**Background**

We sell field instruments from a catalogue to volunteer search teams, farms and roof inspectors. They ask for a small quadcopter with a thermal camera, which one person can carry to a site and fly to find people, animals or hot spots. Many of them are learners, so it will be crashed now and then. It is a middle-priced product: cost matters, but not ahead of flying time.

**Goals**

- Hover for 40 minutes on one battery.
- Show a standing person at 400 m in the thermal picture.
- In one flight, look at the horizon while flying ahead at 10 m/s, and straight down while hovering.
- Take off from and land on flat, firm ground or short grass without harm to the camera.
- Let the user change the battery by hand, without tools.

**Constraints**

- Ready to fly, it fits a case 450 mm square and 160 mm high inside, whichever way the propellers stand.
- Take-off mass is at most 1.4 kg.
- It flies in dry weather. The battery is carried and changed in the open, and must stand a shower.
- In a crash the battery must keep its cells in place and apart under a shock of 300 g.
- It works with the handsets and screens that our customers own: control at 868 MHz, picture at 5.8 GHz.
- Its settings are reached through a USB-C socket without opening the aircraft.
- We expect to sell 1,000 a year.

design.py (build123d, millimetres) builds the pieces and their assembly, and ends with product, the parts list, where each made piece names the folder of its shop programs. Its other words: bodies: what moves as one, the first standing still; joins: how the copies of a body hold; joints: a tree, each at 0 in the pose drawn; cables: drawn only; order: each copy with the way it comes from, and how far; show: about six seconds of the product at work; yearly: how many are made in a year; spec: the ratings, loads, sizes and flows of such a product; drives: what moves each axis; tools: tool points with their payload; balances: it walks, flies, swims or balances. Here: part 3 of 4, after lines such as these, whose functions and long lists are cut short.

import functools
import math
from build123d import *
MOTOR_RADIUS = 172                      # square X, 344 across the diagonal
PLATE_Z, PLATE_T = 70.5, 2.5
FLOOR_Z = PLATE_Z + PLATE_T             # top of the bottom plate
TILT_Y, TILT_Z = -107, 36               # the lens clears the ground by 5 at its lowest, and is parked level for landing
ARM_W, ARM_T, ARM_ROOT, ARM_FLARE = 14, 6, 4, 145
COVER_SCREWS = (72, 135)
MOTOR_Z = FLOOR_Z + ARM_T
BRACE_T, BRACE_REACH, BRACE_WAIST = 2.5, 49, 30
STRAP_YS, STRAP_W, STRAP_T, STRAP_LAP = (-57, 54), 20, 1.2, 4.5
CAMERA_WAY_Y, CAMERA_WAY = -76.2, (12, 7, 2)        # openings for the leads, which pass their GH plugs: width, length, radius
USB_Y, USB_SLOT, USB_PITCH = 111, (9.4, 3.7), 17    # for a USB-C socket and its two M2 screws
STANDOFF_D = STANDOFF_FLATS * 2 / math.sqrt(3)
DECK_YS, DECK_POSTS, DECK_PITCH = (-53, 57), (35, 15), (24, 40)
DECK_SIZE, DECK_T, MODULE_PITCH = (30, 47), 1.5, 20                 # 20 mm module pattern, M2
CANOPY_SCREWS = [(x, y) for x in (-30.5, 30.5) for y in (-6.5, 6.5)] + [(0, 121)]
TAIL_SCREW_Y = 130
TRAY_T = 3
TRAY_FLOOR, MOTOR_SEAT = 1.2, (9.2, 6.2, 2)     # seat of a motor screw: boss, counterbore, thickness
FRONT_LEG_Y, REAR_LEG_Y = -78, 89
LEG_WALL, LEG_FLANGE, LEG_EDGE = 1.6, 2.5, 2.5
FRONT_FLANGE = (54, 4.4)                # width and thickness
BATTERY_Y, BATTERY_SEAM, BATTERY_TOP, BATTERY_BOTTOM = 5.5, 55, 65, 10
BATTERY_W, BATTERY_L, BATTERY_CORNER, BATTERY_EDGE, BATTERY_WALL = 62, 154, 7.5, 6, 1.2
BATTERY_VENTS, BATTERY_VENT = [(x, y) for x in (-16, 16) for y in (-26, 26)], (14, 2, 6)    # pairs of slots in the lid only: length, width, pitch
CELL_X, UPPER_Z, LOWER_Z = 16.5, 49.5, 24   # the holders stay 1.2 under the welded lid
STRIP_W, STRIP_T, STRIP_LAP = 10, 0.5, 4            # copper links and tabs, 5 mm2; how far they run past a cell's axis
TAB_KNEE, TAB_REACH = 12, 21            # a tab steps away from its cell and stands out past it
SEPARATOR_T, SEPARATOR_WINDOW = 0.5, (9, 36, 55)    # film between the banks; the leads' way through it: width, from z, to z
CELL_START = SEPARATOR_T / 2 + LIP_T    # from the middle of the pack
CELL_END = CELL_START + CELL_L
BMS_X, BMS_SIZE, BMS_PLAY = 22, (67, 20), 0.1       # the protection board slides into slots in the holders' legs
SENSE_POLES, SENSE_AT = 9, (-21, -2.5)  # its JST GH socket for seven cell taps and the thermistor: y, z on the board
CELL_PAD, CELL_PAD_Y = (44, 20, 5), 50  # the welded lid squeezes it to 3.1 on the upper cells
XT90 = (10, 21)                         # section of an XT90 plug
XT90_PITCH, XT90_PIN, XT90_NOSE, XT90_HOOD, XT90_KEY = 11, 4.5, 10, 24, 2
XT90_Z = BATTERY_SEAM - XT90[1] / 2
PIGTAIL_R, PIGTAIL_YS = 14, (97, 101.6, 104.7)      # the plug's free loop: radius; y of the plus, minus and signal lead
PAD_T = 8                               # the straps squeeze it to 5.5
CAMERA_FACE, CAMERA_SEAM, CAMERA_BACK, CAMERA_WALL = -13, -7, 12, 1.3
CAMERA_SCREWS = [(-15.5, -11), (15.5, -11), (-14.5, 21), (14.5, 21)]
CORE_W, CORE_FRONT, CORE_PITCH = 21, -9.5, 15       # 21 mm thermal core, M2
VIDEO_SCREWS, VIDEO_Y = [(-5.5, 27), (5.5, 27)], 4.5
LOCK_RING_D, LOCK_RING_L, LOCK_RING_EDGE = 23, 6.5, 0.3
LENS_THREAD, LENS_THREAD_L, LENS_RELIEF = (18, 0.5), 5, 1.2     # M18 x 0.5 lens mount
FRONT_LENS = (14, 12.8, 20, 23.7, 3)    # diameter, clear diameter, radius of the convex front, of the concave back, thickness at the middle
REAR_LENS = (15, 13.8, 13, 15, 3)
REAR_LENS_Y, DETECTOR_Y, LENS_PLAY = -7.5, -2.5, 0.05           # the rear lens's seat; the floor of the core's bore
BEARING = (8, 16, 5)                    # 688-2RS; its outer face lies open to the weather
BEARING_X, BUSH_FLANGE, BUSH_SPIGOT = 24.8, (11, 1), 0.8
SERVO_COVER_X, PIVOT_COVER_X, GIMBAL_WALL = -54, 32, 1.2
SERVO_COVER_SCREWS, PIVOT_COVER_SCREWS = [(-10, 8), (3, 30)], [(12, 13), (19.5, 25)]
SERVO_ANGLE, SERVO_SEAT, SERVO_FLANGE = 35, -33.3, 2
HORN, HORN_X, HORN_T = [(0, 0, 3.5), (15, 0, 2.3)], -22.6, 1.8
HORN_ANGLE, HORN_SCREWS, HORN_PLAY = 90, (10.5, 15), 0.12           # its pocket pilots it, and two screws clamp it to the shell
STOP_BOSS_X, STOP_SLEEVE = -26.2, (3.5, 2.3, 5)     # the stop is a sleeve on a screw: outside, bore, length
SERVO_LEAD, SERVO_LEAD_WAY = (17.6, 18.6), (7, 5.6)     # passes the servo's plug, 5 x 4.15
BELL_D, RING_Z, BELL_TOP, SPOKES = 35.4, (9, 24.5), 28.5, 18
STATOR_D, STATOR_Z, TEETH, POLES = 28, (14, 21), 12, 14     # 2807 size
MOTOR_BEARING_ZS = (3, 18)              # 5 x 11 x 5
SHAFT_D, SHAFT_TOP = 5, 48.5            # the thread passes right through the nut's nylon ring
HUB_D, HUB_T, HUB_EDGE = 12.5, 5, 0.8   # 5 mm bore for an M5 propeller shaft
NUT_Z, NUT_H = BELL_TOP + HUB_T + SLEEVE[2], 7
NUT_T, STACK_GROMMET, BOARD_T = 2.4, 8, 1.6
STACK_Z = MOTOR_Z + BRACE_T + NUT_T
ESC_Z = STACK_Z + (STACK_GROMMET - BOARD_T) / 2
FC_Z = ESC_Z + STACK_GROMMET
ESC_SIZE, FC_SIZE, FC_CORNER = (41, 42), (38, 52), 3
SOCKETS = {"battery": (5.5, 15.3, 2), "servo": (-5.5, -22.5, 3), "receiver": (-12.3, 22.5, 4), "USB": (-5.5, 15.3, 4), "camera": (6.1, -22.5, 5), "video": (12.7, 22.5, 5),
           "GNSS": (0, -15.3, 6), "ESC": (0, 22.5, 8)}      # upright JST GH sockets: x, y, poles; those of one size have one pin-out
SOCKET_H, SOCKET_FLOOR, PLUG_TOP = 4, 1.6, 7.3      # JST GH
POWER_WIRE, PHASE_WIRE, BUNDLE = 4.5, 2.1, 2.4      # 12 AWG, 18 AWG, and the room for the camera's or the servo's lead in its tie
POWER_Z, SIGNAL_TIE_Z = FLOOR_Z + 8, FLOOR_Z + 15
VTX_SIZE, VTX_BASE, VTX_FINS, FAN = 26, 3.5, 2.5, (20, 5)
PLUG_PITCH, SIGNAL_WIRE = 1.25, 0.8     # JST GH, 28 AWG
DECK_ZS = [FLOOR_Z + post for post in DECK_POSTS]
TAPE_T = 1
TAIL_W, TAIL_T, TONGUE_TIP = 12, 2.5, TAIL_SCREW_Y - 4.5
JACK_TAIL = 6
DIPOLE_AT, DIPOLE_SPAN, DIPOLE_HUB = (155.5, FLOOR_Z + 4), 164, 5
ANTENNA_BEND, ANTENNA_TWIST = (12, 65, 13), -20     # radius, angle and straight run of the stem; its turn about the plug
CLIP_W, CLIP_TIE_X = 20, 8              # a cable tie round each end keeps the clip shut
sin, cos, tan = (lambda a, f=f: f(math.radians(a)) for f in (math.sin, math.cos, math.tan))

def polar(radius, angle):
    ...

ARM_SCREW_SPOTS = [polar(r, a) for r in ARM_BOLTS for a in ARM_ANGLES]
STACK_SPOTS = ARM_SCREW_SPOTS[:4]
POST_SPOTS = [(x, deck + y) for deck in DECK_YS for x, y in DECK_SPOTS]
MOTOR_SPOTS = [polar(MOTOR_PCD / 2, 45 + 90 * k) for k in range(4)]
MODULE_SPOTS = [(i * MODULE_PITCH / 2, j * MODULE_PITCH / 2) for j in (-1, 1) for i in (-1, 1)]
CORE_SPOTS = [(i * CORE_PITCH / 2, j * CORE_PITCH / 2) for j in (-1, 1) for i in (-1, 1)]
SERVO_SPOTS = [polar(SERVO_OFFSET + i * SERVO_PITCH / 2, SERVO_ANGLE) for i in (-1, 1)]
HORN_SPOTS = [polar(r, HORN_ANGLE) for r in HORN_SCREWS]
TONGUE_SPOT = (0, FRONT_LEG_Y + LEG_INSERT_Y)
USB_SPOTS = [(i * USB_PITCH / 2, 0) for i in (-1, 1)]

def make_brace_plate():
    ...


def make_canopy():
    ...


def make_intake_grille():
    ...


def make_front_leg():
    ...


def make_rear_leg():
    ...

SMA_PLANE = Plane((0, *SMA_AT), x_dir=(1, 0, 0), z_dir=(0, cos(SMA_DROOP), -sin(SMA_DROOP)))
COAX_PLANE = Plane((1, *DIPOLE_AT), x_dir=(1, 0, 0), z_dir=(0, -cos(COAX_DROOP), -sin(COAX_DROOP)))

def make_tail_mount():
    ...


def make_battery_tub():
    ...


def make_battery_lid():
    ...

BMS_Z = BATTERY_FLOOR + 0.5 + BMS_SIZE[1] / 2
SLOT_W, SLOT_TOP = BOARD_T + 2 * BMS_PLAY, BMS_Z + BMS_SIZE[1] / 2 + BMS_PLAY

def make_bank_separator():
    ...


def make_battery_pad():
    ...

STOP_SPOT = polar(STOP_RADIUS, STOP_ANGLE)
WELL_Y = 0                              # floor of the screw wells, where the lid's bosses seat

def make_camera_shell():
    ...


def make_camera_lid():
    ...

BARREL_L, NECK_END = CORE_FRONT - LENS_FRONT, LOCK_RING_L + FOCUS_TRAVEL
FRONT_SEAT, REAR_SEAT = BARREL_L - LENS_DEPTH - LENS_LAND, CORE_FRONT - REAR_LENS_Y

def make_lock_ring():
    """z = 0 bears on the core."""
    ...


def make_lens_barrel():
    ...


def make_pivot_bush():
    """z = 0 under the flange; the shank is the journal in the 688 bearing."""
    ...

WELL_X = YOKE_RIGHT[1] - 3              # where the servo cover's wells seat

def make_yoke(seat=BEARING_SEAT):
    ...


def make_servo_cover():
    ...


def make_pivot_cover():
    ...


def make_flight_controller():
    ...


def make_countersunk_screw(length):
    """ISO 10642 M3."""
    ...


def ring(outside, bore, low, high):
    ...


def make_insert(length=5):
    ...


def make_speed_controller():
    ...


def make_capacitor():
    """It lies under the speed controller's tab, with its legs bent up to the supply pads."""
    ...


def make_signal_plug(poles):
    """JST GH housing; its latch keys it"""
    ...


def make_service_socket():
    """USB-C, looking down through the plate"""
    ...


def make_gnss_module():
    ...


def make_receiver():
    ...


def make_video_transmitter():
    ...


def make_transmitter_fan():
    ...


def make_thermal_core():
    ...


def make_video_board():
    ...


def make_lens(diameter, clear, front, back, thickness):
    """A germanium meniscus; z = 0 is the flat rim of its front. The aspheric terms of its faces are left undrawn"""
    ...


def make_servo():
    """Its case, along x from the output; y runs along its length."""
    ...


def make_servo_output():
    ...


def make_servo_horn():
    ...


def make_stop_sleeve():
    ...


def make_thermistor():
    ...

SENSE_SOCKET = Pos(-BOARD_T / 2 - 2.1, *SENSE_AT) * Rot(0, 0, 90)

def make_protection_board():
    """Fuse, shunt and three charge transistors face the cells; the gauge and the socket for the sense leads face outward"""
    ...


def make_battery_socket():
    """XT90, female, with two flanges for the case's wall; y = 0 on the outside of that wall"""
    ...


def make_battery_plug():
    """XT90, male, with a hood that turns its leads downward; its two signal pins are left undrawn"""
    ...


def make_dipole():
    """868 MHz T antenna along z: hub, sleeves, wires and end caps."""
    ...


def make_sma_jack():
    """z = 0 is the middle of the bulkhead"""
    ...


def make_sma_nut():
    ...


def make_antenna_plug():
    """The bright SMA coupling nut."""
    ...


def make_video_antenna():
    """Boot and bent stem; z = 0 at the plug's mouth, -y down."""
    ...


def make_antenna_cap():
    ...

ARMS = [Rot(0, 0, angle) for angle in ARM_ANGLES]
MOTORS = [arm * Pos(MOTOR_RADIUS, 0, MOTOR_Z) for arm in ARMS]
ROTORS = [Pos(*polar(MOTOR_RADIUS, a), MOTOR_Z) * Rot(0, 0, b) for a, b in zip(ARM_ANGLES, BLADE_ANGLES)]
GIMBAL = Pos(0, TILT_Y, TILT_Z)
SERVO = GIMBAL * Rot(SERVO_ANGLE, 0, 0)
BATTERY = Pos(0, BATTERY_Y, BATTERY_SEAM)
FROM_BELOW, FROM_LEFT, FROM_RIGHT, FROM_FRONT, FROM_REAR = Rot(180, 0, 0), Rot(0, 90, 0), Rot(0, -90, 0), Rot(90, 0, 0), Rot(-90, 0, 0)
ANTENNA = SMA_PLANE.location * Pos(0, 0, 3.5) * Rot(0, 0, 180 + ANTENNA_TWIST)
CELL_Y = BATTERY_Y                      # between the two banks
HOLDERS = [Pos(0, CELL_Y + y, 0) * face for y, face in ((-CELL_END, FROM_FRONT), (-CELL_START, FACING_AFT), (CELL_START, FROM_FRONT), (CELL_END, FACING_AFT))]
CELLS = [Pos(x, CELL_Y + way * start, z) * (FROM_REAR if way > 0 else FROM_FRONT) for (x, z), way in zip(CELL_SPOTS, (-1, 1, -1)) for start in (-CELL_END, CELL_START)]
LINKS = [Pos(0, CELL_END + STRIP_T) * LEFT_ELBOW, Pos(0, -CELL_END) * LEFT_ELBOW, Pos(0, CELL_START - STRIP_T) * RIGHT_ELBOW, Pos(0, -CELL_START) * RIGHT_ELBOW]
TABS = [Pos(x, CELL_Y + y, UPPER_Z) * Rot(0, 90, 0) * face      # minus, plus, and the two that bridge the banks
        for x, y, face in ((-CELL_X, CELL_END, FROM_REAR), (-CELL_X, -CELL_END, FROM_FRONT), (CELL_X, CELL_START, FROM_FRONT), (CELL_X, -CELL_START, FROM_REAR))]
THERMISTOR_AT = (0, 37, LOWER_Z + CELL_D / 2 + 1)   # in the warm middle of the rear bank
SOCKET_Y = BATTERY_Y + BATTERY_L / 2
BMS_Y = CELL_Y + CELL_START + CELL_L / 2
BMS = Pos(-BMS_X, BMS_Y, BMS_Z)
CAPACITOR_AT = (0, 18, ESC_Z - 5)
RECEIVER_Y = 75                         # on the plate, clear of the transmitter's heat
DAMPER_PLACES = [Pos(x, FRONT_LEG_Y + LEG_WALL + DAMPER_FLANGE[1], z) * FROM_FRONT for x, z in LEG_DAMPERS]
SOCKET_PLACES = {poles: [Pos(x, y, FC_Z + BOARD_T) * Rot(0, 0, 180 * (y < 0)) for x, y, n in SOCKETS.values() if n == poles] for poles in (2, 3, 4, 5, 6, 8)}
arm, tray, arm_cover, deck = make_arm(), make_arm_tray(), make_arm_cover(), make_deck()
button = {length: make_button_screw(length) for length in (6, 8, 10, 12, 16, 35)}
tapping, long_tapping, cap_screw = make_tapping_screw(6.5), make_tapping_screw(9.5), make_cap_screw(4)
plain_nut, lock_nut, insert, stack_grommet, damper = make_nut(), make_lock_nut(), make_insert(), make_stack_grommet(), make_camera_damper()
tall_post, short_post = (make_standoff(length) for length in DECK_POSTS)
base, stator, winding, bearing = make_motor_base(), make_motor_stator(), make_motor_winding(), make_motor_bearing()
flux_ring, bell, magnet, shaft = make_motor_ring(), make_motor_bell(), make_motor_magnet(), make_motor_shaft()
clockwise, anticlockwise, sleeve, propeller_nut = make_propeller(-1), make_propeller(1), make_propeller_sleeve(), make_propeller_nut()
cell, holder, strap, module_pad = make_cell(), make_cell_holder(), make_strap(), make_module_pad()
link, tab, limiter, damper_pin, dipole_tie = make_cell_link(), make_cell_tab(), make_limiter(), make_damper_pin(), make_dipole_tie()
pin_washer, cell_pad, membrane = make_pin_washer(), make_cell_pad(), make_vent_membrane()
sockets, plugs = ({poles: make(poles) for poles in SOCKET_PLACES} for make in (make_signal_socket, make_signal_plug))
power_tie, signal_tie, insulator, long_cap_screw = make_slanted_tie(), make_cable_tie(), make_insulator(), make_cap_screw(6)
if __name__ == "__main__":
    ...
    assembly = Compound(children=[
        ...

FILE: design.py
        *[Pos(x, y, POWER_Z) * Rot(0, 0, 180 * (x > 0)) * Rot(45, 0, 0) * power_tie for x, y in POST_SPOTS[6:]],  # Power lead tie
        *[Pos(x, y, SIGNAL_TIE_Z) * Rot(0, 0, 180 * (x > 0)) * signal_tie for x, y in POST_SPOTS[:2]],  # Signal lead tie
        *[place * Pos(0, 0, FLOOR_Z) * arm for place in ARMS],  # Arm
        Pos(0, 0, MOTOR_Z) * make_brace_plate(),  # Brace plate-1
        *[Pos(x, y, PLATE_Z) * FROM_BELOW * button[35] for x, y in STACK_SPOTS],  # Stack screw
        *[Pos(x, y, MOTOR_Z + BRACE_T) * plain_nut for x, y in STACK_SPOTS],  # Stack nut
        *[Pos(x, y, PLATE_Z) * FROM_BELOW * button[16] for x, y in ARM_SCREW_SPOTS[4:]],  # Arm screw
        *[Pos(x, y, MOTOR_Z + BRACE_T) * lock_nut for x, y in ARM_SCREW_SPOTS[4:]],  # Lock nut
        *[Pos(x, y, STACK_Z + 2 * STACK_GROMMET) * lock_nut for x, y in STACK_SPOTS],  # Lock nut
        Pos(0, TAIL_SCREW_Y, FLOOR_Z) * lock_nut,  # Lock nut
        *[Pos(x, y, FLOOR_Z) * tall_post for x, y in POST_SPOTS[:4]],  # Tall standoff
        *[Pos(x, y, FLOOR_Z) * short_post for x, y in POST_SPOTS[4:]],  # Short standoff
        *[Pos(x, y, PLATE_Z - FRONT_FLANGE[1] + 0.02) * FROM_BELOW * button[12] for x, y in POST_SPOTS[:2]],  # Front leg screw
        Pos(*TONGUE_SPOT, PLATE_Z) * make_insert(4),  # Leg insert-1
        Pos(*TONGUE_SPOT, FLOOR_Z) * button[6],  # Tongue screw-1
        *[Pos(x, y, PLATE_Z - LEG_FLANGE) * FROM_BELOW * button[10] for x, y in (*POST_SPOTS[6:], (0, TAIL_SCREW_Y))],  # Leg screw
        *[Pos(x, y, PLATE_Z) * FROM_BELOW * button[8] for x, y in POST_SPOTS[2:6]],  # Standoff screw
        *[Pos(0, y, z) * deck for y, z in zip(DECK_YS, DECK_ZS)],  # Deck
        *[Pos(x, y, DECK_ZS[k // 4] + DECK_T) * button[6] for k, (x, y) in enumerate(POST_SPOTS)],  # Deck screw
        Pos(0, FRONT_LEG_Y, 0) * make_front_leg(),  # Front leg-1
        Pos(0, REAR_LEG_Y, 0) * Rot(0, 0, 180) * make_rear_leg(),  # Rear leg-1
        make_tail_mount(),  # Tail mount-1
        *[place * Pos(0, 0, FLOOR_Z) * tray for place in ARMS],  # Arm tray
        *[place * Pos(0, 0, FLOOR_Z) * arm_cover for place in ARMS],  # Arm cover
        *[place * Pos(r, 0, FLOOR_Z - TRAY_T) * FROM_BELOW * long_tapping for place in ARMS for r in COVER_SCREWS],  # Cover screw
        *[place * Pos(x, y, -ARM_T - MOTOR_SEAT[2]) * FROM_BELOW * button[12] for place in MOTORS for x, y in MOTOR_SPOTS],  # Motor screw
        *[place * Pos(x, y, -ARM_T) * limiter for place in MOTORS for x, y in MOTOR_SPOTS],  # Compression limiter
        *[place * base for place in MOTORS],  # Motor base
        *[place * stator for place in MOTORS],  # Motor stator
        *[place * winding for place in MOTORS],  # Motor winding
        *[place * Pos(0, 0, z) * bearing for place in MOTORS for z in MOTOR_BEARING_ZS],  # Motor bearing
        *[place * shaft for place in ROTORS],  # Motor shaft
        *[place * bell for place in ROTORS],  # Motor bell
        *[place * flux_ring for place in ROTORS],  # Motor flux ring
        *[place * Rot(0, 0, 360 / POLES * k) * magnet for place in ROTORS for k in range(POLES)],  # Motor magnet
        *[place * Pos(0, 0, BELL_TOP) * clockwise for place in ROTORS[::2]],  # Clockwise propeller
        *[place * Pos(0, 0, BELL_TOP) * anticlockwise for place in ROTORS[1::2]],  # Anticlockwise propeller
        *[place * Pos(0, 0, BELL_TOP + HUB_T) * sleeve for place in ROTORS],  # Propeller sleeve
        *[place * Pos(0, 0, NUT_Z) * propeller_nut for place in ROTORS],  # Propeller nut
        *[Pos(x, y, STACK_Z + k * STACK_GROMMET) * stack_grommet for k in (0, 1) for x, y in STACK_SPOTS],  # Stack grommet
        Pos(0, 0, ESC_Z) * make_speed_controller(),  # Speed controller-1
        Pos(0, 0, FC_Z) * make_flight_controller(),  # Flight controller-1
        *[place * sockets[2] for place in SOCKET_PLACES[2]],  # Two pole socket
        *[place * plugs[2] for place in SOCKET_PLACES[2]],  # Two pole plug
        *[place * sockets[3] for place in SOCKET_PLACES[3]],  # Three pole socket
        *[place * plugs[3] for place in SOCKET_PLACES[3]],  # Three pole plug
        *[place * sockets[4] for place in SOCKET_PLACES[4]],  # Four pole socket
        *[place * plugs[4] for place in SOCKET_PLACES[4]],  # Four pole plug
        *[place * sockets[5] for place in SOCKET_PLACES[5]],  # Five pole socket
        *[place * plugs[5] for place in SOCKET_PLACES[5]],  # Five pole plug

        *[place * sockets[6] for place in SOCKET_PLACES[6]],  # Six pole socket
        *[place * plugs[6] for place in SOCKET_PLACES[6]],  # Six pole plug
        *[place * sockets[8] for place in SOCKET_PLACES[8]],  # Eight pole socket
        *[place * plugs[8] for place in SOCKET_PLACES[8]],  # Eight pole plug
        Pos(0, USB_Y, FLOOR_Z) * make_service_socket(),  # Service socket-1
        *[Pos(x, USB_Y, PLATE_Z) * FROM_BELOW * long_cap_screw for x, _ in USB_SPOTS],  # Socket screw
        Pos(*CAPACITOR_AT) * FROM_REAR * make_capacitor(),  # Capacitor-1
        Pos(0, DECK_YS[0], DECK_ZS[0] + DECK_T) * module_pad,  # Module pad-1
        Pos(0, RECEIVER_Y, FLOOR_Z) * Rot(0, 0, 90) * module_pad,  # Module pad-2
        Pos(0, DECK_YS[0], DECK_ZS[0] + DECK_T + TAPE_T) * make_gnss_module(),  # Satellite receiver-1
        Pos(0, RECEIVER_Y, FLOOR_Z + TAPE_T) * make_receiver(),  # Control receiver-1
        Pos(0, DECK_YS[1], DECK_ZS[1] + DECK_T) * make_video_transmitter(),  # Video transmitter-1
        Pos(0, DECK_YS[1], DECK_ZS[1] + DECK_T + VTX_BASE + VTX_FINS) * make_transmitter_fan(),  # Transmitter fan-1
        *[Pos(x, y + DECK_YS[1], DECK_ZS[1]) * FROM_BELOW * cap_screw for x, y in MODULE_SPOTS],  # Transmitter screw
        Pos(0, *DIPOLE_AT) * FROM_LEFT * make_dipole(),  # Dipole-1
        *[Pos(i * CLIP_TIE_X, *DIPOLE_AT) * FROM_LEFT * dipole_tie for i in (-1, 1)],  # Dipole tie
        SMA_PLANE.location * make_sma_jack(),  # Antenna jack-1
        SMA_PLANE.location * Pos(0, 0, TAIL_T / 2) * make_sma_nut(),  # Antenna nut-1
        ANTENNA * make_antenna_plug(),  # Antenna plug-1
        ANTENNA * make_video_antenna(),  # Video antenna-1
        ANTENNA * Pos(0, -ANTENNA_BEND[0], 17) * Rot(ANTENNA_BEND[1], 0, 0) * Pos(0, ANTENNA_BEND[0], ANTENNA_BEND[2]) * make_antenna_cap(),  # Antenna cap-1
        Pos(0, 0, FLOOR_Z) * make_canopy(),  # Canopy-1
        Pos(0, 0, FLOOR_Z) * make_intake_grille(),  # Intake grille-1
        *[Pos(x, y, FLOOR_Z) * FROM_BELOW * insert for x, y in CANOPY_SCREWS],  # Canopy insert
        *[Pos(x, y, PLATE_Z) * FROM_BELOW * button[8] for x, y in CANOPY_SCREWS],  # Canopy screw
        GIMBAL * make_yoke(),  # Yoke-1
        *[place * damper for place in DAMPER_PLACES],  # Camera damper
        *[place * damper_pin for place in DAMPER_PLACES[2:]],  # Damper pin
        *[place * pin_washer for place in DAMPER_PLACES[2:]],  # Pin washer
        GIMBAL * make_camera_shell(),  # Camera shell-1
        GIMBAL * make_camera_lid(),  # Camera lid-1
        *[GIMBAL * Pos(x, WELL_Y + 1.3, z) * FROM_REAR * tapping for x, z in CAMERA_SCREWS],  # Camera screw
        GIMBAL * make_thermal_core(),  # Thermal core-1
        *[GIMBAL * Pos(x, CAMERA_BACK, z) * FROM_REAR * cap_screw for x, z in CORE_SPOTS],  # Core screw
        GIMBAL * make_video_board(),  # Video board-1
        *[GIMBAL * Pos(x, VIDEO_Y - 1.2, z) * FROM_FRONT * tapping for x, z in VIDEO_SCREWS],  # Board screw
        GIMBAL * Pos(0, CORE_FRONT, 0) * FROM_FRONT * make_lens_barrel(),  # Lens barrel-1
        GIMBAL * Pos(0, CORE_FRONT, 0) * FROM_FRONT * make_lock_ring(),  # Lock ring-1
        GIMBAL * Pos(0, CORE_FRONT - FRONT_SEAT, 0) * FROM_FRONT * make_lens(*FRONT_LENS),  # Lens-1
        GIMBAL * Pos(0, REAR_LENS_Y, 0) * FROM_FRONT * make_lens(*REAR_LENS),  # Rear lens-1
        GIMBAL * Pos(BEARING_X - BUSH_SPIGOT - 0.1, 0, 0) * FROM_LEFT * insert,  # Pivot insert-1
        GIMBAL * Pos(STOP_BOSS_X, *STOP_SPOT) * FROM_RIGHT * make_stop_sleeve(),  # Stop sleeve-1
        GIMBAL * Pos(STOP_BOSS_X - STOP_SLEEVE[2], *STOP_SPOT) * FROM_RIGHT * long_tapping,  # Stop screw-1
        GIMBAL * Pos(BEARING_X, 0, 0) * FROM_LEFT * ring(10.6, BEARING[0], 0, BEARING[2]),  # Tilt bearing inner ring-1
        GIMBAL * Pos(BEARING_X, 0, 0) * FROM_LEFT * ring(BEARING[1], 11, 0, BEARING[2]),  # Tilt bearing outer ring-1
        GIMBAL * Pos(BEARING_X + BEARING[2], 0, 0) * FROM_LEFT * make_pivot_bush(),  # Pivot bush-1
        GIMBAL * Pos(BEARING_X + BEARING[2] + BUSH_FLANGE[1], 0, 0) * FROM_LEFT * make_countersunk_screw(12),  # Pivot screw-1
        GIMBAL * make_pivot_cover(),  # Pivot cover-1
        *[GIMBAL * Pos(PIVOT_COVER_X - 1.2, y, z) * FROM_LEFT * tapping for y, z in PIVOT_COVER_SCREWS],  # Gimbal screw
        SERVO * make_servo(),  # Tilt servo-1
        SERVO * make_servo_output(),  # Servo output-1
        GIMBAL * Rot(HORN_ANGLE, 0, 0) * make_servo_horn(),  # Servo horn-1
        *[GIMBAL * Pos(HORN_X - HORN_T, y, z) * FROM_RIGHT * tapping for y, z in HORN_SPOTS],  # Horn arm screw
        GIMBAL * Pos(HORN_X, 0, 0) * FROM_LEFT * cap_screw,  # Horn screw-1
        *[GIMBAL * Pos(SERVO_SEAT - SERVO_FLANGE, y, z) * FROM_RIGHT * tapping for y, z in SERVO_SPOTS],  # Servo screw
        GIMBAL * make_servo_cover(),  # Servo cover-1
        *[GIMBAL * Pos(WELL_X - 1.3, y, z) * FROM_RIGHT * tapping for y, z in SERVO_COVER_SCREWS],  # Gimbal screw
        Pos(0, 0, PLATE_Z - PAD_T) * make_battery_pad(),  # Battery pad-1
        BATTERY * make_battery_tub(),  # Battery tub-1
        BATTERY * make_battery_lid(),  # Battery lid-1
        *[Pos(x, BATTERY_Y + y, BATTERY_TOP) * membrane for x, y in BATTERY_VENTS],  # Vent membrane
        *[Pos(0, BATTERY_Y + j * CELL_PAD_Y, BATTERY_TOP - BATTERY_WALL - CELL_PAD[2]) * cell_pad for j in (-1, 1)],  # Cell pad
        *[place * holder for place in HOLDERS],  # Cell holder
        *[place * cell for place in CELLS],  # Cell
        *[place * insulator for place in CELLS],  # Cell insulator
        Pos(*THERMISTOR_AT) * FROM_REAR * make_thermistor(),  # Thermistor-1
        *[place * link for place in LINKS],  # Cell link
        *[place * tab for place in TABS],  # Cell tab
        Pos(0, CELL_Y + SEPARATOR_T / 2, LOWER_Z) * FROM_FRONT * make_bank_separator(),  # Bank separator-1
        BMS * make_protection_board(),  # Protection board-1
        BMS * SENSE_SOCKET * make_signal_plug(SENSE_POLES),  # Sense plug-1
        Pos(0, SOCKET_Y, XT90_Z) * make_battery_socket(),  # Battery socket-1
        Pos(0, SOCKET_Y, XT90_Z) * make_battery_plug(),  # Battery plug-1
        *[Pos(0, y, 0) * FROM_FRONT * strap for y in STRAP_YS],  # Strap
    ])


# ================================================================ product
SHELL, LAMINATE = "#363a41 plastic", "#1c1d20 plastic"
ANTENNA_UNIT, VTX_UNIT = "5.8 GHz circular antenna with SMA plug", "5.8 GHz video transmitter with heat sink and fan, 7 to 36 V 4 W"
POLE_WORDS = {2: "Two", 3: "Three", 4: "Four", 5: "Five", 6: "Six", 8: "Eight"}
MOTOR, SERVO_UNIT = "brushless outrunner motor 2807, 1300 rpm/V, 6S, 40 A", "micro servo, metal gears 250:1, 5 V, 0.22 N m"
TILT_BEARING = "BEARING 688-2RS"


def made(name, material, finish, **more):
    return {name: {"folder": name.lower().replace(" ", "_"), "material": material, "finish": finish, **more}}


def bought(name, what, material=None, finish=None, grams=None, **more):
    given = {"bought": what, "material": material, "finish": finish, "grams": grams, **more}
    return {name: {key: value for key, value in given.items() if value is not None}}


def thread(male, d, pitch, start, end):
    return {"male": male, "d": d, "pitch": pitch, "from": list(start), "to": list(end)}


def each(name, *numbers):
    return [f"{name}-{k}" for k in numbers]


def run(name, count, first=1):
    return each(name, *range(first, first + count))


def propeller(k):
    return f"{'Clockwise' if k % 2 else 'Anticlockwise'} propeller-{(k + 1) // 2}"


def motor_fixed(k):
    return [f"Motor base-{k}", f"Motor stator-{k}", f"Motor winding-{k}", *run("Motor bearing", 2, 2 * k - 1)]


def motor_turning(k):
    return [f"Motor shaft-{k}", f"Motor bell-{k}", f"Motor flux ring-{k}", *run("Motor magnet", POLES, POLES * (k - 1) + 1)]


def connectors(kind):
    return [name for poles, word in POLE_WORDS.items() for name in run(f"{word} pole {kind}", len(SOCKET_PLACES[poles]))]


FOUR = (1, 2, 3, 4)
ROTOR_NAMES = ("front left rotor", "front right rotor", "rear right rotor", "rear left rotor")
UP, DOWN, LEFT, RIGHT, AHEAD, AFT = [0, 0, 1], [0, 0, -1], [1, 0, 0], [-1, 0, 0], [0, -1, 0], [0, 1, 0]
CORE_BACK = CAMERA_BACK - CAMERA_WALL

# Every thread in metal without a lock nut is set in a plastic-safe thread locker, which the joins leave out
PIECES = {
    **made("Bottom plate", "phenolic laminate", LAMINATE), **made("Brace plate", "phenolic laminate", LAMINATE),
    **made("Arm", "phenolic laminate", LAMINATE), **made("Deck", "phenolic laminate", LAMINATE),
    **made("Canopy", "ASA", SHELL), **made("Intake grille", "ASA", SHELL), **made("Arm cover", "ASA", SHELL), **made("Arm tray", "PA6", SHELL),
    **made("Front leg", "PA6-GF30", SHELL), **made("Rear leg", "PA6-GF30", SHELL), **made("Tail mount", "PA6", SHELL),
    **made("Yoke", "PA6-GF30", SHELL), **made("Servo cover", "ASA", SHELL), **made("Pivot cover", "ASA", SHELL),
    **made("Camera shell", "ASA", SHELL), **made("Camera lid", "ASA", SHELL),
    **made("Lens barrel", "aluminium 6061-T6", "black anodised", threads=[thread(True, *LENS_THREAD, (0, 0, NECK_END - LENS_RELIEF), (0, 0, -LENS_THREAD_L))]),
    **made("Lock ring", "aluminium 6061-T6", "black anodised", threads=[thread(False, *LENS_THREAD, (0, 0, 0), (0, 0, LOCK_RING_L))]),
    **made("Cell link", "copper", "copper"), **made("Bank separator", "PC V0", "black plastic"), **made("Cell pad", "foam", "black foam"),
    **made("Pivot bush", "aluminium 6061-T6", "black anodised"), **made("Propeller sleeve", "aluminium 6061-T6", "aluminium"),
    **made("Battery tub", "PC-ABS V0", SHELL), **made("Battery lid", "PC-ABS V0", SHELL), **made("Cell holder", "PC-ABS V0", "black plastic"),
    **made("Battery pad", "foam", "black foam"), **made("Module pad", "foam", "black foam"), **made("Flight controller", "FR4", "green plastic"),
    **bought("Motor base", MOTOR, "aluminium", "black paint", 7, threads=[thread(False, 3, 0.5, (x, y, 0), (x, y, 5)) for x, y in MOTOR_SPOTS]),
    **bought("Motor stator", MOTOR, "steel", "blackened steel", 10), **bought("Motor winding", MOTOR, "copper", "copper", 9),
    **bought("Motor bearing", MOTOR, "steel", "steel", 1.5),
    **bought("Motor shaft", MOTOR, "titanium", "chrome", 4, threads=[thread(True, 5, 0.8, (0, 0, SHAFT_TOP), (0, 0, BELL_TOP + HUB_T))]),
    **bought("Motor bell", MOTOR, "aluminium", "#b5122b paint", 3.5), **bought("Motor flux ring", MOTOR, "steel", "chrome", 6.5),
    **bought("Motor magnet", MOTOR, "neodymium", "nickel", 0.5),
    **bought("Clockwise propeller", "propeller 8 x 4.5 inch, two blades, clockwise, 5 mm bore", "PA6-GF30", SHELL, 9),
    **bought("Anticlockwise propeller", "propeller 8 x 4.5 inch, two blades, anticlockwise, 5 mm bore", "PA6-GF30", SHELL, 9),
    **bought("Propeller nut", "flange nut M5 with nylon insert, aluminium", "aluminium", "#d0283a paint", 0.7, threads=[thread(False, 5, 0.8, (0, 0, 0), (0, 0, NUT_H))]),
    **bought("Stack screw", "ISO7380 M3x35"), **bought("Arm screw", "ISO7380 M3x16"), **bought("Motor screw", "ISO7380 M3x12"), **bought("Leg screw", "ISO7380 M3x10"),
    **bought("Standoff screw", "ISO7380 M3x8"), **bought("Deck screw", "ISO7380 M3x6"), **bought("Canopy screw", "ISO7380 M3x8"), **bought("Pivot screw", "ISO10642 M3x12"),
    **bought("Front leg screw", "ISO7380 M3x12"), **bought("Tongue screw", "ISO7380 M3x6"), **bought("Leg insert", "INSERT M3x4"), **bought("Socket screw", "ISO4762 M2x6"),
    **bought("Compression limiter", "knurled compression limiter for M3, 4.6 x 2", "stainless steel 303", "steel", 0.13),
    **bought("Stack nut", "ISO4032 M3"), **bought("Lock nut", "ISO10511 M3"), **bought("Canopy insert", "INSERT M3x5"), **bought("Pivot insert", "INSERT M3x5"),
    **bought("Cover screw", "TAPPING 2.2x9.5"), **bought("Stop screw", "TAPPING 2.2x9.5"), **bought("Horn arm screw", "TAPPING 2.2x6.5"), **bought("Camera screw", "TAPPING 2.2x6.5"),
    **bought("Board screw", "TAPPING 2.2x6.5"), **bought("Gimbal screw", "TAPPING 2.2x6.5", finish="blackened steel"), **bought("Servo screw", "TAPPING 2.2x6.5"),
    **bought("Core screw", "ISO4762 M2x4"), **bought("Transmitter screw", "ISO4762 M2x4"), **bought("Horn screw", "ISO4762 M2x4"), **bought("Stop sleeve", "spacer 3.5 x 2.3 x 5", "stainless steel 303", "steel", 0.2),
    **bought("Tall standoff", "hexagon standoff M3 x 35, tapped through", "aluminium", "black paint", 1.4, threads=[thread(False, 3, 0.5, (0, 0, 0), (0, 0, DECK_POSTS[0]))]),
    **bought("Short standoff", "hexagon standoff M3 x 15, tapped through", "aluminium", "black paint", 0.6, threads=[thread(False, 3, 0.5, (0, 0, 0), (0, 0, DECK_POSTS[1]))]),
    **bought("Stack grommet", "soft-mount grommet M3 x 8", "silicone", "blue rubber", 0.2), **bought("Camera damper", "gimbal damping ball 8.5, Shore 30 A, for 5 mm holes", "silicone", "black rubber", 0.25),
    **bought("Damper pin", "anti-drop pin for gimbal damping balls, 7 mm head", "PA6", "black plastic", 0.08),
    **bought("Pin washer", "snap-on lock washer 8 x 0.8 with six coned fingers, for a 2.2 mm anti-drop pin", "PA6", "black plastic", 0.04),
    **bought("Camera grommet", "split grommet for a 12 x 7 opening in 2.5 mm sheet", "rubber EPDM", "black rubber", 0.3),
    **bought("Oblong grommet", "split grommet for a 14 x 15 opening in 2.5 mm sheet", "rubber EPDM", "black rubber", 0.5),
    **bought("Power lead tie", "cable tie 2.5 x 100", "PA6", "black plastic", 0.1), **bought("Signal lead tie", "cable tie 2.5 x 100", "PA6", "black plastic", 0.1),
    **bought("Dipole tie", "cable tie 2.5 x 100", "PA6", "black plastic", 0.1),
    **{name: piece for poles, word in POLE_WORDS.items() for kind in ("socket", "plug")
       for name, piece in bought(f"{word} pole {kind}", f"JST GH {kind}, {poles} poles, 1 A", "PA6", "#e8e2d0 plastic", round(0.04 * poles, 2)).items()},
    **bought("Service socket", "USB-C panel socket with lead", "PBT-GF30", "black plastic", 2, threads=[thread(False, 2, 0.4, (x, 0, 0), (x, 0, 5)) for x, _ in USB_SPOTS]),
    **bought("Speed controller", "four-channel brushless speed controller, 6S, 45 A a channel, current sensor, 2 A slow fuse on its ribbon", "FR4", "#20242a plastic", 13),
    **bought("Capacitor", "electrolytic capacitor 470 uF 35 V, low ESR", "aluminium", "#23346b plastic", 2),
    **bought("Satellite receiver", "GPS and GLONASS module with compass, 5 V 0.25 W", "FR4", "#c9b79a plastic", 9),
    **bought("Control receiver", "868 MHz control receiver, 5 V 0.5 W", "FR4", "green plastic", 2),
    **bought("Video transmitter", VTX_UNIT, "aluminium", "aluminium", 8, threads=[thread(False, 2, 0.4, (x, y, 0), (x, y, VTX_BASE - 0.2)) for x, y in MODULE_SPOTS]),
    **bought("Transmitter fan", VTX_UNIT, "PBT-GF30", "black plastic", 1.5),
    **bought("Dipole", "868 MHz T dipole antenna", "TPE", "black plastic", 3.5),
    **bought("Antenna jack", "SMA bulkhead jack", "brass", "gold", 2.5, threads=[thread(True, 6.35, 0.706, (0, 0, 8), (0, 0, -1))]),
    **bought("Antenna nut", "SMA nut 1/4-36", "brass", "gold", 0.4, threads=[thread(False, 6.35, 0.706, (0, 0, 0), (0, 0, 1.8))]),
    **bought("Antenna plug", ANTENNA_UNIT, "brass", "nickel", 1.5, threads=[thread(False, 6.35, 0.706, (0, 0, 0), (0, 0, 6))]),
    **bought("Video antenna", ANTENNA_UNIT, "brass", "black plastic", 2.5),
    **bought("Antenna cap", ANTENNA_UNIT, "ABS", "#d0283a plastic", 2),
    **bought("Thermal core", "uncooled thermal camera core 640 x 512, 12 um pixels, 21 x 21 mm, 5 V 1.2 W", "aluminium", "aluminium", 18,
             threads=[thread(False, *LENS_THREAD, (0, CORE_FRONT, 0), (0, DETECTOR_Y, 0)), *(thread(False, 2, 0.4, (x, CORE_BACK, z), (x, CORE_BACK - 5, z)) for x, z in CORE_SPOTS)]),
    **bought("Video board", "video overlay board of the thermal core, 5 V 0.3 W", "FR4", "green plastic", 2),
    **bought("Lens", "germanium meniscus 14 x 3, front of a 15 mm f/1.2 aspheric pair, 8 to 14 um", "glass", "#dfe6dc paint", 2.4),
    **bought("Rear lens", "germanium meniscus 15 x 3, rear of a 15 mm f/1.2 aspheric pair, 8 to 14 um", "glass", "#dfe6dc paint", 2.6),
    **bought("Tilt servo", SERVO_UNIT, "ABS", "#25252b plastic", 12.5),
    **bought("Servo output", SERVO_UNIT, "brass", "brass", 1, threads=[thread(False, 2, 0.4, (HORN_X - 1, 0, 0), (HORN_X - 5.5, 0, 0))]),
    **bought("Servo horn", "single-arm servo horn, 4.8 mm spline", "PA6", "black plastic", 0.4),
    **bought("Tilt bearing inner ring", TILT_BEARING, "steel", "steel"), **bought("Tilt bearing outer ring", TILT_BEARING, "steel", "steel"),
    **bought("Cell", "tabless lithium-ion cell 21700, 3.6 V 5.5 Ah, 80 A, 160 A for 2 s, 7 mOhm", "steel", "#3f8f6b plastic", 70),
    **bought("Cell tab", "nickel-plated copper tab 0.5 x 10 x 25", "copper", "nickel", 1.1),
    **bought("Cell insulator", "self-adhesive insulating ring for 21700 cells", "card", "#4d7a5c paint", 0.05),
    **bought("Thermistor", "NTC thermistor 10 k, 2 mm bead", "glass", "black plastic", 0.05),
    **bought("Protection board", "6S lithium-ion protection, gauge and balancing board, coated, with charge cut-off MOSFETs, 80 A self-control fuse, SMBus and thermistor input", "FR4", "green plastic", 9),
    **bought("Sense plug", f"JST GH plug, {SENSE_POLES} poles, 1 A", "PA6", "#e8e2d0 plastic", 0.36),
    **bought("Vent membrane", "self-adhesive vent 14 x 20, microporous film on a polyester backing, IP67", "PET", "black plastic", 0.08),
    **bought("Battery socket", "XT90 panel socket with two signal pins, 90 A", "PA6", "yellow plastic", 7.5),
    **bought("Battery plug", "XT90 plug with two signal pins and angled hood, 90 A", "PA6", "yellow plastic", 7),
    **bought("Strap", "hook and loop battery strap 20 x 300", "fabric", "#17161c fabric", 4),
}

CAMERA_BODY = ["Camera shell-1", "Camera lid-1", "Thermal core-1", "Video board-1", "Lens barrel-1", "Lock ring-1", "Lens-1", "Rear lens-1", "Pivot insert-1", "Stop sleeve-1", "Stop screw-1",
               "Tilt bearing inner ring-1", "Pivot bush-1", "Pivot screw-1", "Servo output-1", "Servo horn-1", "Horn screw-1",
               *run("Horn arm screw", 2), *run("Camera screw", 4), *run("Core screw", 4), *run("Board screw", 2)]

FRONT_BANK, REAR_BANK = (2, 3, 6), (1, 4, 5)     # in series from the minus tab: cells 1, 4, 5, the bridge, cells 6, 3, 2

JOINS = [
    *([name, "Canopy-1", "press"] for name in run("Canopy insert", 5)), ["Pivot insert-1", "Camera shell-1", "press"], ["Leg insert-1", "Front leg-1", "press"],     # knurled inserts, melted in with a hot tip
    ["Intake grille-1", "Canopy-1", "glue"], ["Lens-1", "Lens barrel-1", "glue"], ["Rear lens-1", "Lens barrel-1", "glue"],
    *([f"Compression limiter-{k + 1}", f"Arm tray-{k // 4 + 1}", "press"] for k in range(16)),
    *([name, other, "snap"] for name in run("Camera damper", 4) for other in ("Yoke-1", "Front leg-1")), *([f"Pin washer-{k}", f"Damper pin-{k}", "snap"] for k in (1, 2)),
    *([name, "Flight controller-1", "solder"] for name in connectors("socket")), *([*pair, "snap"] for pair in zip(connectors("plug"), connectors("socket"))),
    ["Tilt bearing outer ring-1", "Yoke-1", "press"], ["Dipole-1", "Tail mount-1", "snap"], *([name, "Tail mount-1", "tie"] for name in run("Dipole tie", 2)),
    ["Capacitor-1", "Speed controller-1", "solder"],        # its can is bedded in silicone on the same board
    *([f"Power lead tie-{k}", f"Short standoff-{k + 2}", "tie"] for k in (1, 2)), *([f"Signal lead tie-{k}", f"Tall standoff-{k}", "tie"] for k in (1, 2)),
    ["Module pad-1", "Deck-1", "glue"], ["Module pad-1", "Satellite receiver-1", "glue"], ["Module pad-2", "Bottom plate-1", "glue"], ["Module pad-2", "Control receiver-1", "glue"],
    ["Battery pad-1", "Bottom plate-1", "glue"], ["Battery lid-1", "Battery tub-1", "weld"],       # ultrasonic
    *([name, "Battery lid-1", "glue"] for name in run("Vent membrane", 4) + run("Cell pad", 2)),
    ["Battery socket-1", "Battery tub-1", "glue"],      # bedded in silicone, which also fills the headroom between its flanges and is still soft when the lid is welded
    *(["Protection board-1", name, "glue"] for name in run("Cell holder", 2, 3)), ["Sense plug-1", "Protection board-1", "snap"],
    *([name, "Battery tub-1", "glue"] for name in run("Cell holder", 4)),       # silicone against rattling; ribs, walls and floor take the loads
    *([f"Cell-{k}", f"Cell holder-{holder}", "glue"] for k in range(1, 7) for holder in ((1, 2) if k in FRONT_BANK else (3, 4))),
    *([f"Cell insulator-{k}", f"Cell-{k}", "glue"] for k in range(1, 7)), ["Thermistor-1", "Cell-4", "glue"],
    *([f"Cell link-{link}", f"Cell-{k}", "weld"] for link, pair in enumerate(((4, 5), (3, 6), (1, 4), (2, 3)), 1) for k in pair),      # by laser, on the open ends of each bank
    *([f"Cell tab-{tab}", f"Cell-{k}", "weld"] for tab, k in enumerate((1, 2, 5, 6), 1)), *(["Bank separator-1", name, "glue"] for name in run("Cell holder", 2, 2)),
    ["Cell tab-3", "Cell tab-4", "weld"],       # pinched from both sides where they stand out under the cells
    ["Battery plug-1", "Battery socket-1", "press"],        # split sprung pins that pull out by hand
    *([name, "Battery tub-1", "tie"] for name in run("Strap", 2)),      # closed by hook and loop
]


def put(copies, way=None, travel=None, **more):
    return {"put": [copies] if isinstance(copies, str) else copies, **({"from": way, "travel": travel} if way else {}), **more}


def bank(name, cells, holders, fore, aft):
    """Three cells in two holders, with the strips of both ends."""
    return {"group": name, "steps": [
        *({"group": f"cell {k}", "steps": [put(f"Cell-{k}"), put(f"Cell insulator-{k}", AFT if k in (3, 4) else AHEAD, 10)]} for k in cells),
        put(f"Cell holder-{holders[1]}"), *(put(f"@cell {k}", AHEAD, 75) for k in cells), put(f"Cell holder-{holders[0]}", AHEAD, 25), put(fore, AHEAD, 10), put(aft, AFT, 10)]}


SMA_OUT = list(SMA_PLANE.z_dir)
ORDER = [
    # The plate lies in a nest on the heads of its eight screws, which pilot the arms and the brace plate.
    put("Bottom plate-1"), put(["Camera grommet-1", "Oblong grommet-1"], UP, 10), put(run("Stack screw", 4) + run("Arm screw", 4), DOWN, 45),
    *(put(name, UP, 40) for name in run("Arm", 4)), put("Brace plate-1", UP, 35), put(run("Stack nut", 4) + run("Lock nut", 4), UP, 40),
    {"group": "front leg", "steps": [put("Front leg-1"), put("Leg insert-1", UP, 10)]}, put("@front leg", DOWN, 20), put("Tongue screw-1", UP, 15),
    put(run("Tall standoff", 2), UP, 30), put(run("Front leg screw", 2), DOWN, 80),
    put("Rear leg-1", DOWN, 20), put(run("Short standoff", 2, 3), UP, 30), put(run("Leg screw", 2), DOWN, 80),
    put(run("Tall standoff", 2, 3) + run("Short standoff", 2), UP, 30), put(run("Standoff screw", 4), DOWN, 20),
    put("Tail mount-1", AFT, 30), put("Leg screw-3", DOWN, 30), put("Lock nut-9", UP, 20), put("Service socket-1", UP, 15), put(run("Socket screw", 2), DOWN, 15),
    *({"group": f"tray {k}", "steps": [put(f"Arm tray-{k}"), put(run("Compression limiter", 4, 4 * k - 3), UP, 15)]} for k in FOUR),
    *(step for k in FOUR for step in (put(f"@tray {k}", DOWN, 25), put(motor_fixed(k) + motor_turning(k), UP, 30), put(run("Motor screw", 4, 4 * k - 3), DOWN, 25))),
    put("Module pad-2", UP, 10), put("Control receiver-1", UP, 20),
    # Phase wires and battery leads are soldered from above, to the speed controller's edge pads, before the flight controller goes on.
    {"group": "speed controller", "steps": [put("Speed controller-1"), put(run("Stack grommet", 4), UP, 12), put("Capacitor-1", DOWN, 15)]}, put("@speed controller", UP, 45),
    put(run("Power lead tie", 2), in_place="tied"),
    {"group": "flight controller", "steps": [put("Flight controller-1"), put(connectors("socket"), UP, 10), put(run("Stack grommet", 4, 5), UP, 12)]},
    put("@flight controller", UP, 30), put(run("Lock nut", 4, 5), UP, 20),
    {"group": "front deck", "steps": [put("Deck-1"), put("Module pad-1", UP, 10), put("Satellite receiver-1", UP, 15)]},
    {"group": "rear deck", "steps": [put("Deck-2"), put(["Video transmitter-1", "Transmitter fan-1"], UP, 15), put(run("Transmitter screw", 4), DOWN, 12)]},
    put("@front deck", UP, 20), put("@rear deck", UP, 35), put(run("Deck screw", 8), UP, 20),
    put("Antenna jack-1", path=[[-9.5 * v for v in SMA_OUT], [0, -0.5, 3], [0, -12, 22]]), put("Antenna nut-1", SMA_OUT, 15),
    put(["Antenna plug-1", "Video antenna-1", "Antenna cap-1"], SMA_OUT, 15), put("Dipole-1", [0, sin(15), cos(15)], 15), put(run("Dipole tie", 2), in_place="tied"),
    # The gimbal is built, focused and run on the bench, and goes on as one unit.
    {"group": "gimbal", "steps": [
        {"group": "camera", "steps": [
            put("Camera shell-1"), put("Pivot insert-1", LEFT, 15), put("Thermal core-1", AHEAD, 30), put(run("Core screw", 4), AFT, 12),
            put("Video board-1", AHEAD, 25), put(run("Board screw", 2), AHEAD, 25), put("Camera lid-1", AHEAD, 20), put(run("Camera screw", 4), AFT, 25),
            {"group": "lens", "steps": [put("Lens barrel-1"), put("Lens-1", AFT, 30), put("Rear lens-1", AFT, 10), put("Lock ring-1", AFT, 15)]}, put("@lens", AHEAD, 20)]},
        put("Yoke-1"), put(["Tilt bearing inner ring-1", "Tilt bearing outer ring-1"], LEFT, 15),       # pressed with an anvil in the empty fork
        put(run("Camera damper", 4), AFT, 10), put(run("Damper pin", 2), AHEAD, 15), put("@camera", path=[[-1.3, 0, 0], [0, -60, 0]]), put("Pivot bush-1", LEFT, 15), put("Pivot screw-1", LEFT, 20),
        {"group": "servo", "steps": [put(["Tilt servo-1", "Servo output-1"]), put("Servo horn-1", LEFT, 10), put("Horn screw-1", LEFT, 10)]}, put("@servo", RIGHT, 25),
        put(run("Servo screw", 2) + run("Horn arm screw", 2) + ["Stop sleeve-1"], RIGHT, 35), put("Stop screw-1", RIGHT, 35), put("Servo cover-1", RIGHT, 30), put("Pivot cover-1", LEFT, 15),
        put(run("Gimbal screw", 2), LEFT, 15), put(run("Gimbal screw", 2, 3), RIGHT, 30)]},
    put("@gimbal", AHEAD, 30), put(run("Pin washer", 2), AFT, 15),       # a flat blade behind the camera backs each pin's head
    put(connectors("plug"), UP, 12), put(run("Signal lead tie", 2), in_place="tied"),
    put(run("Arm cover", 4), UP, 45), put(run("Cover screw", 8), DOWN, 15), put("Battery pad-1", DOWN, 70),
    {"group": "canopy", "steps": [put("Canopy-1"), put(run("Canopy insert", 5), DOWN, 15), put("Intake grille-1", AHEAD, 25)]},
    put("@canopy", UP, 70), put(run("Canopy screw", 5), DOWN, 70),
    {"group": "battery", "steps": [
        {"group": "cells", "steps": [
            bank("front bank", FRONT_BANK, (1, 2), ["Cell link-2", "Cell tab-2"], ["Cell link-4", "Cell tab-4"]),
            bank("rear bank", REAR_BANK, (3, 4), ["Cell link-3", "Cell tab-3"], ["Cell link-1", "Cell tab-1"]),
            put("@front bank"), put("Bank separator-1", AFT, 10), put("@rear bank", AFT, 20), put("Thermistor-1", path=[[0, 0, 8], [0, 0, 20]]),
            # The block is wired and tested on the bench. Each strip has its tap and the board its leads by now; these are soldered to tabs and socket, and the sense plug goes in last.
            put("Protection board-1", DOWN, 25), put("Sense plug-1", path=[[0, 0, 4], [-15, 0, 0]])]},
        {"group": "battery lid", "steps": [put("Battery lid-1"), put(run("Cell pad", 2), DOWN, 15)]},
        # Block and socket go down together, and nothing is joined inside the tub.
        put("Battery tub-1"), put(["@cells", "Battery socket-1"], UP, 55), put("@battery lid", UP, 20), put(run("Vent membrane", 4), UP, 10)]},
    put("@battery", DOWN, 70), put("Battery plug-1", AFT, 20),
    put(run("Strap", 2), in_place="threaded"),      # threaded through the plate before the canopy goes on, and only closed here
    put([propeller(k) for k in FOUR], UP, 30), put(run("Propeller sleeve", 4), UP, 25), put(run("Propeller nut", 4), UP, 15),
]


def cable(d, finish, *stations, place=Location()):
    """Stations are (point, direction), or (point, direction, body) off the frame."""
    return {"d": d, "finish": f"{finish} rubber", "through": [[body[0] if body else "frame", list((place * Pos(*at)).position), list(Vector(way).rotate(Axis.Z, place.orientation.Z).normalized())]
                                                               for at, way, *body in stations]}


def phase_wire(place, start, lane, pad):
    inward, top = (-1, 0, 0), ESC_Z + BOARD_T + PHASE_WIRE / 2 - MOTOR_Z
    return cable(PHASE_WIRE, "black", ((MOTOR_RADIUS - 16.5, start, 2.4), inward), ((140, lane, 1.2), inward), ((62, lane, 1.2), inward), ((49, lane, 3.9), (-1, 0, 0.15)),
                 ((36, lane, 6.4), (-1, 0, 0.4)), ((25, (lane + pad) / 2, top), (-1, (pad - lane) / 10, 0.05)), ((19.5, pad, top), (-1, (pad - lane) / 10, 0)), place=place * Pos(0, 0, MOTOR_Z))


def tied(post, lead, z):
    """Where a lead lies in its tie, on the inner side of a standoff."""
    x, y = POST_SPOTS[post]
    return x - math.copysign(STANDOFF_D + lead, x) / 2, y, z


def pigtail(y, x, z):
    """The free loop behind the rear leg, from the plug's hood down, round to the right and up to x, z in the grommet. The plug swings it aft as it is pulled."""
    r, hood = PIGTAIL_R, XT90_Z - XT90[1] / 2
    lean = math.degrees(math.asin(2 * r / math.hypot(x, z - hood)) + math.atan2(x, z - hood))
    slant = (sin(lean), 0, cos(lean))
    return [((0, y, hood), DOWN), ((-r, y, hood - r), RIGHT), ((-2 * r, y, hood), UP), ((-r - r * cos(lean), y, hood + r * sin(lean)), slant),
            ((x - r + r * cos(lean), y, z - r * sin(lean)), slant), ((x, y, z), UP)]


def battery_lead(i, finish):
    y, x, top, turn = (PIGTAIL_YS[0], -3, POWER_Z, -13) if i < 0 else (PIGTAIL_YS[1], -0.5, POWER_Z + 1.5, 24)
    return cable(POWER_WIRE, finish, *pigtail(y, x, top - PIGTAIL_R), ((x + PIGTAIL_R * sin(turn), y - PIGTAIL_R * cos(turn), top), (sin(turn), -cos(turn), 0)),
                 (tied(6 + (i > 0), POWER_WIRE, POWER_Z), AHEAD), ((i * 6.8, 56, POWER_Z), AHEAD), ((i * 6.85, 38, POWER_Z + 3), (0, -1, 0.3)),
                 ((i * 7.4, ESC_SIZE[1] / 2 + 4, ESC_Z + BOARD_T / 2), (0, -1, 0.2)))


def socket(name):
    """Where a lead leaves its plug on the flight controller."""
    return (*SOCKETS[name][:2], FC_Z + BOARD_T + PLUG_TOP)


def arch(name, way, radius):
    """The top of the bend that turns that lead from upright to level."""
    x, y, z = socket(name)
    return (x, y + way[1] * radius, z + radius), way


def gimbal(x, y, z):
    return x, y + TILT_Y, z + TILT_Z

def pole_place(name, pole):
    """How many pitches along x a pole lies from the middle of its plug. The sockets on the board's front half are turned round."""
    _, y, poles = SOCKETS[name]
    return math.copysign(1, y) * (pole - (poles + 1) / 2)


def ribbon(name, finishes, *stations):
    """Single wires side by side from that plug, listed from its pole 1; None is an empty pole."""
    return [cable(SIGNAL_WIRE, finish, (socket(name), UP), *stations, place=Pos(pole_place(name, pole) * PLUG_PITCH, 0, 0)) for pole, finish in enumerate(finishes, 1) if finish]


def servo_wire(pole, finish):
    (x, y, z), k = socket("servo"), pole_place("servo", pole)
    beside = k * SIGNAL_WIRE
    tie_x, tie_y, tie_z = tied(0, BUNDLE, SIGNAL_TIE_Z)
    return cable(SIGNAL_WIRE, finish, ((x + k * PLUG_PITCH, y, z), UP), ((x + beside, y - 2.8, z + 2.8), AHEAD), ((x + beside, -33, z - 1), (0, -1, -0.5)), ((beside - 6.5, -62, 98), (0, -1, -0.2)),
                 ((beside + tie_x, tie_y, tie_z), DOWN), ((beside - 2.6, CAMERA_WAY_Y, FLOOR_Z), (0.1, -0.1, -1)), (gimbal(beside - 2.6, 25.5, 25), (0, -1, -0.8)),
                 (gimbal(-9, 21.6, 17.6 - beside), (-1, 0, -0.3)), (gimbal(-22, 20.6, 16.8 - beside), (-1, -0.15, 0)),
                 (gimbal(-31, SERVO_LEAD[0], SERVO_LEAD[1] - beside), RIGHT), (gimbal(-40, SERVO_LEAD[0] + 1, SERVO_LEAD[1] - 1 - beside), (-1, 0.2, -0.1)),
                 (gimbal(beside - 47, *polar(17, SERVO_ANGLE)), (0, -cos(SERVO_ANGLE), -sin(SERVO_ANGLE))))


def sense_wire(pole, *stations, d=SIGNAL_WIRE, finish="white"):
    """From its pole of the sense plug, counted from the front, up over the board's edge and on."""
    x, y, z = (BMS * SENSE_SOCKET * Pos((pole - SENSE_POLES // 2) * PLUG_PITCH, -0.3, PLUG_TOP)).position
    return cable(d, finish, ((x, y, z), UP), ((x, y, SLOT_TOP - 1.5), UP), ((x + 3, y, SLOT_TOP + 1.5), LEFT), *stations)


def reverse(stations):
    return [(at, -Vector(way)) for at, way in reversed(stations)]


RECEIVER_Z, VTX_Z = FLOOR_Z + TAPE_T + 2.4, DECK_ZS[1] + DECK_T + 2
TAP_Z, GAP_X, GAP_Z = UPPER_Z - TAB_REACH + 3.5, CELL_X / 2, (UPPER_Z + LOWER_Z) / 2      # where wires meet the strips, and pass between two cells
TAB_Y, CUP_Y, PAD_X = CELL_END + CELL_START - STRIP_T, SOCKET_Y - 9.5, (BOARD_T + POWER_WIRE) / 2 - BMS_X     # where the power leads are soldered to tabs, socket and board

# Supply rails:
#   21.6 V (25.2 V full): six 80 A cells in series -> copper links -> shunt, 80 A fuse and charge MOSFETs on the protection board -> XT90 (90 A) -> 12 AWG leads -> speed controller.
#     8 A in hover, 72 A at the full thrust of 4 x 11 N, 76 A with four motors at their rated torque, and 152 A at most for the 0.1 s of a spin-up, which the fuse rides through.
#     The MOSFETs (0.25 mOhm together, 1.4 W at 76 A) block only current into the pack, so they can't turn the aircraft off.
#     They stay on while the flight controller reports its motors armed, so the pack takes the braking current: 10 A lifts a full pack to 25.7 V.
#   21.6 V, 0.7 A: the speed controller's 2 A slow fuse -> 8-core ribbon -> a 26 V suppressor and three fast fuses on the flight controller:
#     0.5 A -> 36 V step-down converter, 5.3 V -> blocking diode -> 5 V, 0.4 A: satellite receiver, control receiver, and 3.3 V, 0.2 A for processor, gyroscope, barometer, log memory and video overlay;
#     0.75 A -> a second converter -> 1 A resettable fuse -> 5 V: servo and thermal core, whose faults can't reach the flight controls;
#     0.5 A -> 4-core lead -> video transmitter and its fan.
# Each motor: one 45 A channel of the speed controller, three 18 AWG wires under its arm cover; no encoder, braking is electrical.
# Tilt servo: a timer output of the flight controller, 3-core lead; its potentiometer is the encoder. Under 2 m of height, and in any automatic landing, it parks the camera level.
# Thermal core: lead of four 32 AWG cores; its video passes the overlay chip to the transmitter. Its bow from the yoke to the plug is left 5 mm slacker than drawn, for the upward tilt
# Cells: the protection board reads each of the six by a tap at each end and their heat by the thermistor, and reports over the XT90's two signal pins (SMBus).
#   The flight controller warns, cuts back the throttle from 60 C, and lands on a low cell.
#   Whatever the charger, the board cuts the charge at 4.25 V on any cell, over 6 A, and outside 0 to 45 C, and refuses it for good once a cell has been under 2 V.
#   It fires the fuse's own heater if a cell passes 4.35 V on charge, or 85 C.
# Service: the USB-C socket under the tail, by a 4-core lead; through a diode of its own it feeds the flight controls' 5 V, and nothing else.
# Stop: the disarm switch of the handset, through the control receiver, ends all four motor signals; pulling the XT90, on its free loop of 90 mm, isolates everything.
# Each module comes with its lead, which ends in a keyed JST GH plug on the flight controller. A lead in the wrong socket does no harm:
#   receiver and USB (4 poles) both have 5 V, two signals and ground; camera and transmitter (5 poles) have 5 V, ground, key, video and battery, and each leaves the other's supply pole empty.
#   The gauge's bus (2 poles) returns through the battery's minus lead; servo (3), satellite receiver (6) and speed controller (8) fit one socket only.
#   Red is the supply, and black or brown the ground. From pole 1, the servo has ground, 5 V and signal; the speed controller battery, ground, current, telemetry and motors 4 to 1.
CABLES = [
    *(phase_wire(place, *way) for place in ARMS for way in ((-2.2, -6.7, -8.6), (0, -4.5, -6.2), (2.2, 4.5, 6.2))),
    battery_lead(-1, "red"), battery_lead(1, "black"),
    *ribbon("ESC", ["red", "black", *["white"] * 6], arch("ESC", AFT, 3.5), ((0, 29.5, socket("ESC")[2]), DOWN), ((0, 29.5, ESC_Z + 7), DOWN),
            ((0, 26, ESC_Z + 3.5), AHEAD), ((0, 19, ESC_Z + BOARD_T + 1.5), AHEAD)),
    *ribbon("GNSS", ["red", *["white"] * 4, "black"], ((0, -24, DECK_ZS[0] + 4.5), AHEAD), ((0, DECK_YS[0] + 15, DECK_ZS[0] + 4.5), AHEAD)),
    *ribbon("receiver", ["red", "white", "yellow", "black"], arch("receiver", AFT, 3), ((-7, 34, 100), (0.4, 0.7, -0.7)), ((-1.5, 41, DECK_ZS[1] + 1), DOWN),
            ((0, 50, RECEIVER_Z + 0.5), (0, 1, -0.15)), ((0, RECEIVER_Y - 10, RECEIVER_Z), AFT)),
    *ribbon("video", [None, "black", "white", "yellow", "red"], arch("video", AFT, 3), ((7.4, 32, 99), (-0.3, 0.4, -1)), ((4.9, DECK_YS[1] - 15, VTX_Z), AFT)),
    cable(1.8, "black", (socket("USB"), UP), arch("USB", AFT, 5.6), ((-10, 36, 106), (-0.4, 1, -0.5)), ((-14.8, 52, 95), (0, 1, -0.2)), ((-14.8, 72, 93.5), AFT),
          ((-9, 92, 88), (0.3, 1, -0.5)), ((-7.5, USB_Y - 3.5, FLOOR_Z + 5), (0, 1, -0.3))),
    cable(1.6, "black", (socket("battery"), UP), arch("battery", AFT, 5.6), ((10, 36, 106), (0.4, 1, -0.5)), ((14.8, 52, 95), (0, 1, -0.2)), ((14.8, 72, 93.5), AFT),
          ((8, 93, 88), (-0.5, 1, -0.5)), ((2.8, PIGTAIL_YS[2] - 1, FLOOR_Z + 2), (-0.15, 0.1, -1)), *reverse(pigtail(PIGTAIL_YS[2], 1, PLATE_Z - 2)[:-1])),
    cable(1.3, "black", ((4, DECK_YS[1] + 15, VTX_Z), AFT), ((1, 95, 91), (0, 1, -0.1)), ((5.8, 121, 82), (0, 1, -0.3)), ((4, 136, 76), (-0.3, 1, -0.55)), (tuple(SMA_PLANE.offset(-JACK_TAIL).origin), SMA_OUT)),
    cable(1.2, "black", ((0, RECEIVER_Y + 8.2, RECEIVER_Z + 0.2), UP), ((0, 90, 85), AFT), ((-5.8, 118, 82), (0, 1, -0.15)), ((-5, 133, 77.5), (0.2, 1, -0.35)), ((-0.5, 145, 73.7), (0.4, 1, -0.1)),
          (tuple(COAX_PLANE.offset(DIPOLE_HUB / 2).origin), -COAX_PLANE.z_dir)),
    cable(1.5, "black", (socket("camera"), UP), ((12, -23, 111), (1, -0.2, 0)), ((18.5, -27, 104.5), (0.1, -0.6, -1)), ((16.5, -40, 98), (-0.3, -1, -0.1)), ((8, -62, 98), (-0.2, -1, -0.2)),
          (tied(1, BUNDLE, SIGNAL_TIE_Z), DOWN), ((2.6, CAMERA_WAY_Y, FLOOR_Z), (-0.1, -0.1, -1)), (gimbal(2.6, 23.2, 22.5), (0, -0.55, -1)), (gimbal(0, CAMERA_BACK + 1, 0), AHEAD, "camera")),
    *(servo_wire(pole, finish) for pole, finish in enumerate(("brown", "red", "orange"), 1)),
    cable(0.4, "orange", (gimbal(0, VIDEO_Y + 1, 14), DOWN, "camera"), (gimbal(0, VIDEO_Y + 1, CORE_W / 2), DOWN, "camera")),
    cable(POWER_WIRE, "red", ((1 - CELL_X, CELL_Y - TAB_Y, TAP_Z), AFT), ((-GAP_X, -40, GAP_Z), (0.4, 1, 0.35)), ((0, -8, UPPER_Z), AFT), ((0, CUP_Y, XT90_Z + XT90_PITCH / 2), AFT)),
    cable(POWER_WIRE, "black", ((1 - CELL_X, CELL_Y + TAB_Y, TAP_Z), AHEAD), ((-17.3, 61, 25.3), (-0.2, -1, -0.8)), ((PAD_X, BMS_Y + 1, BMS_Z - 3.7), AHEAD)),
    cable(POWER_WIRE, "black", ((PAD_X, BMS_Y - 11, BMS_Z + 6), AFT), ((-GAP_X - 1, 51, GAP_Z - 1.5), (0.8, 1, 0.6)), ((0, CUP_Y, XT90_Z - XT90_PITCH / 2), AFT)),
    cable(1.6, "black", ((-BMS_X, BMS_Y - 7, SLOT_TOP - BMS_PLAY), (0.6, 0, 1)), ((-GAP_X - 1, 40, GAP_Z + 1), (1, 0.6, 0.5)), ((0, 58, XT90_Z), AFT), ((0, CUP_Y, XT90_Z), AFT)),
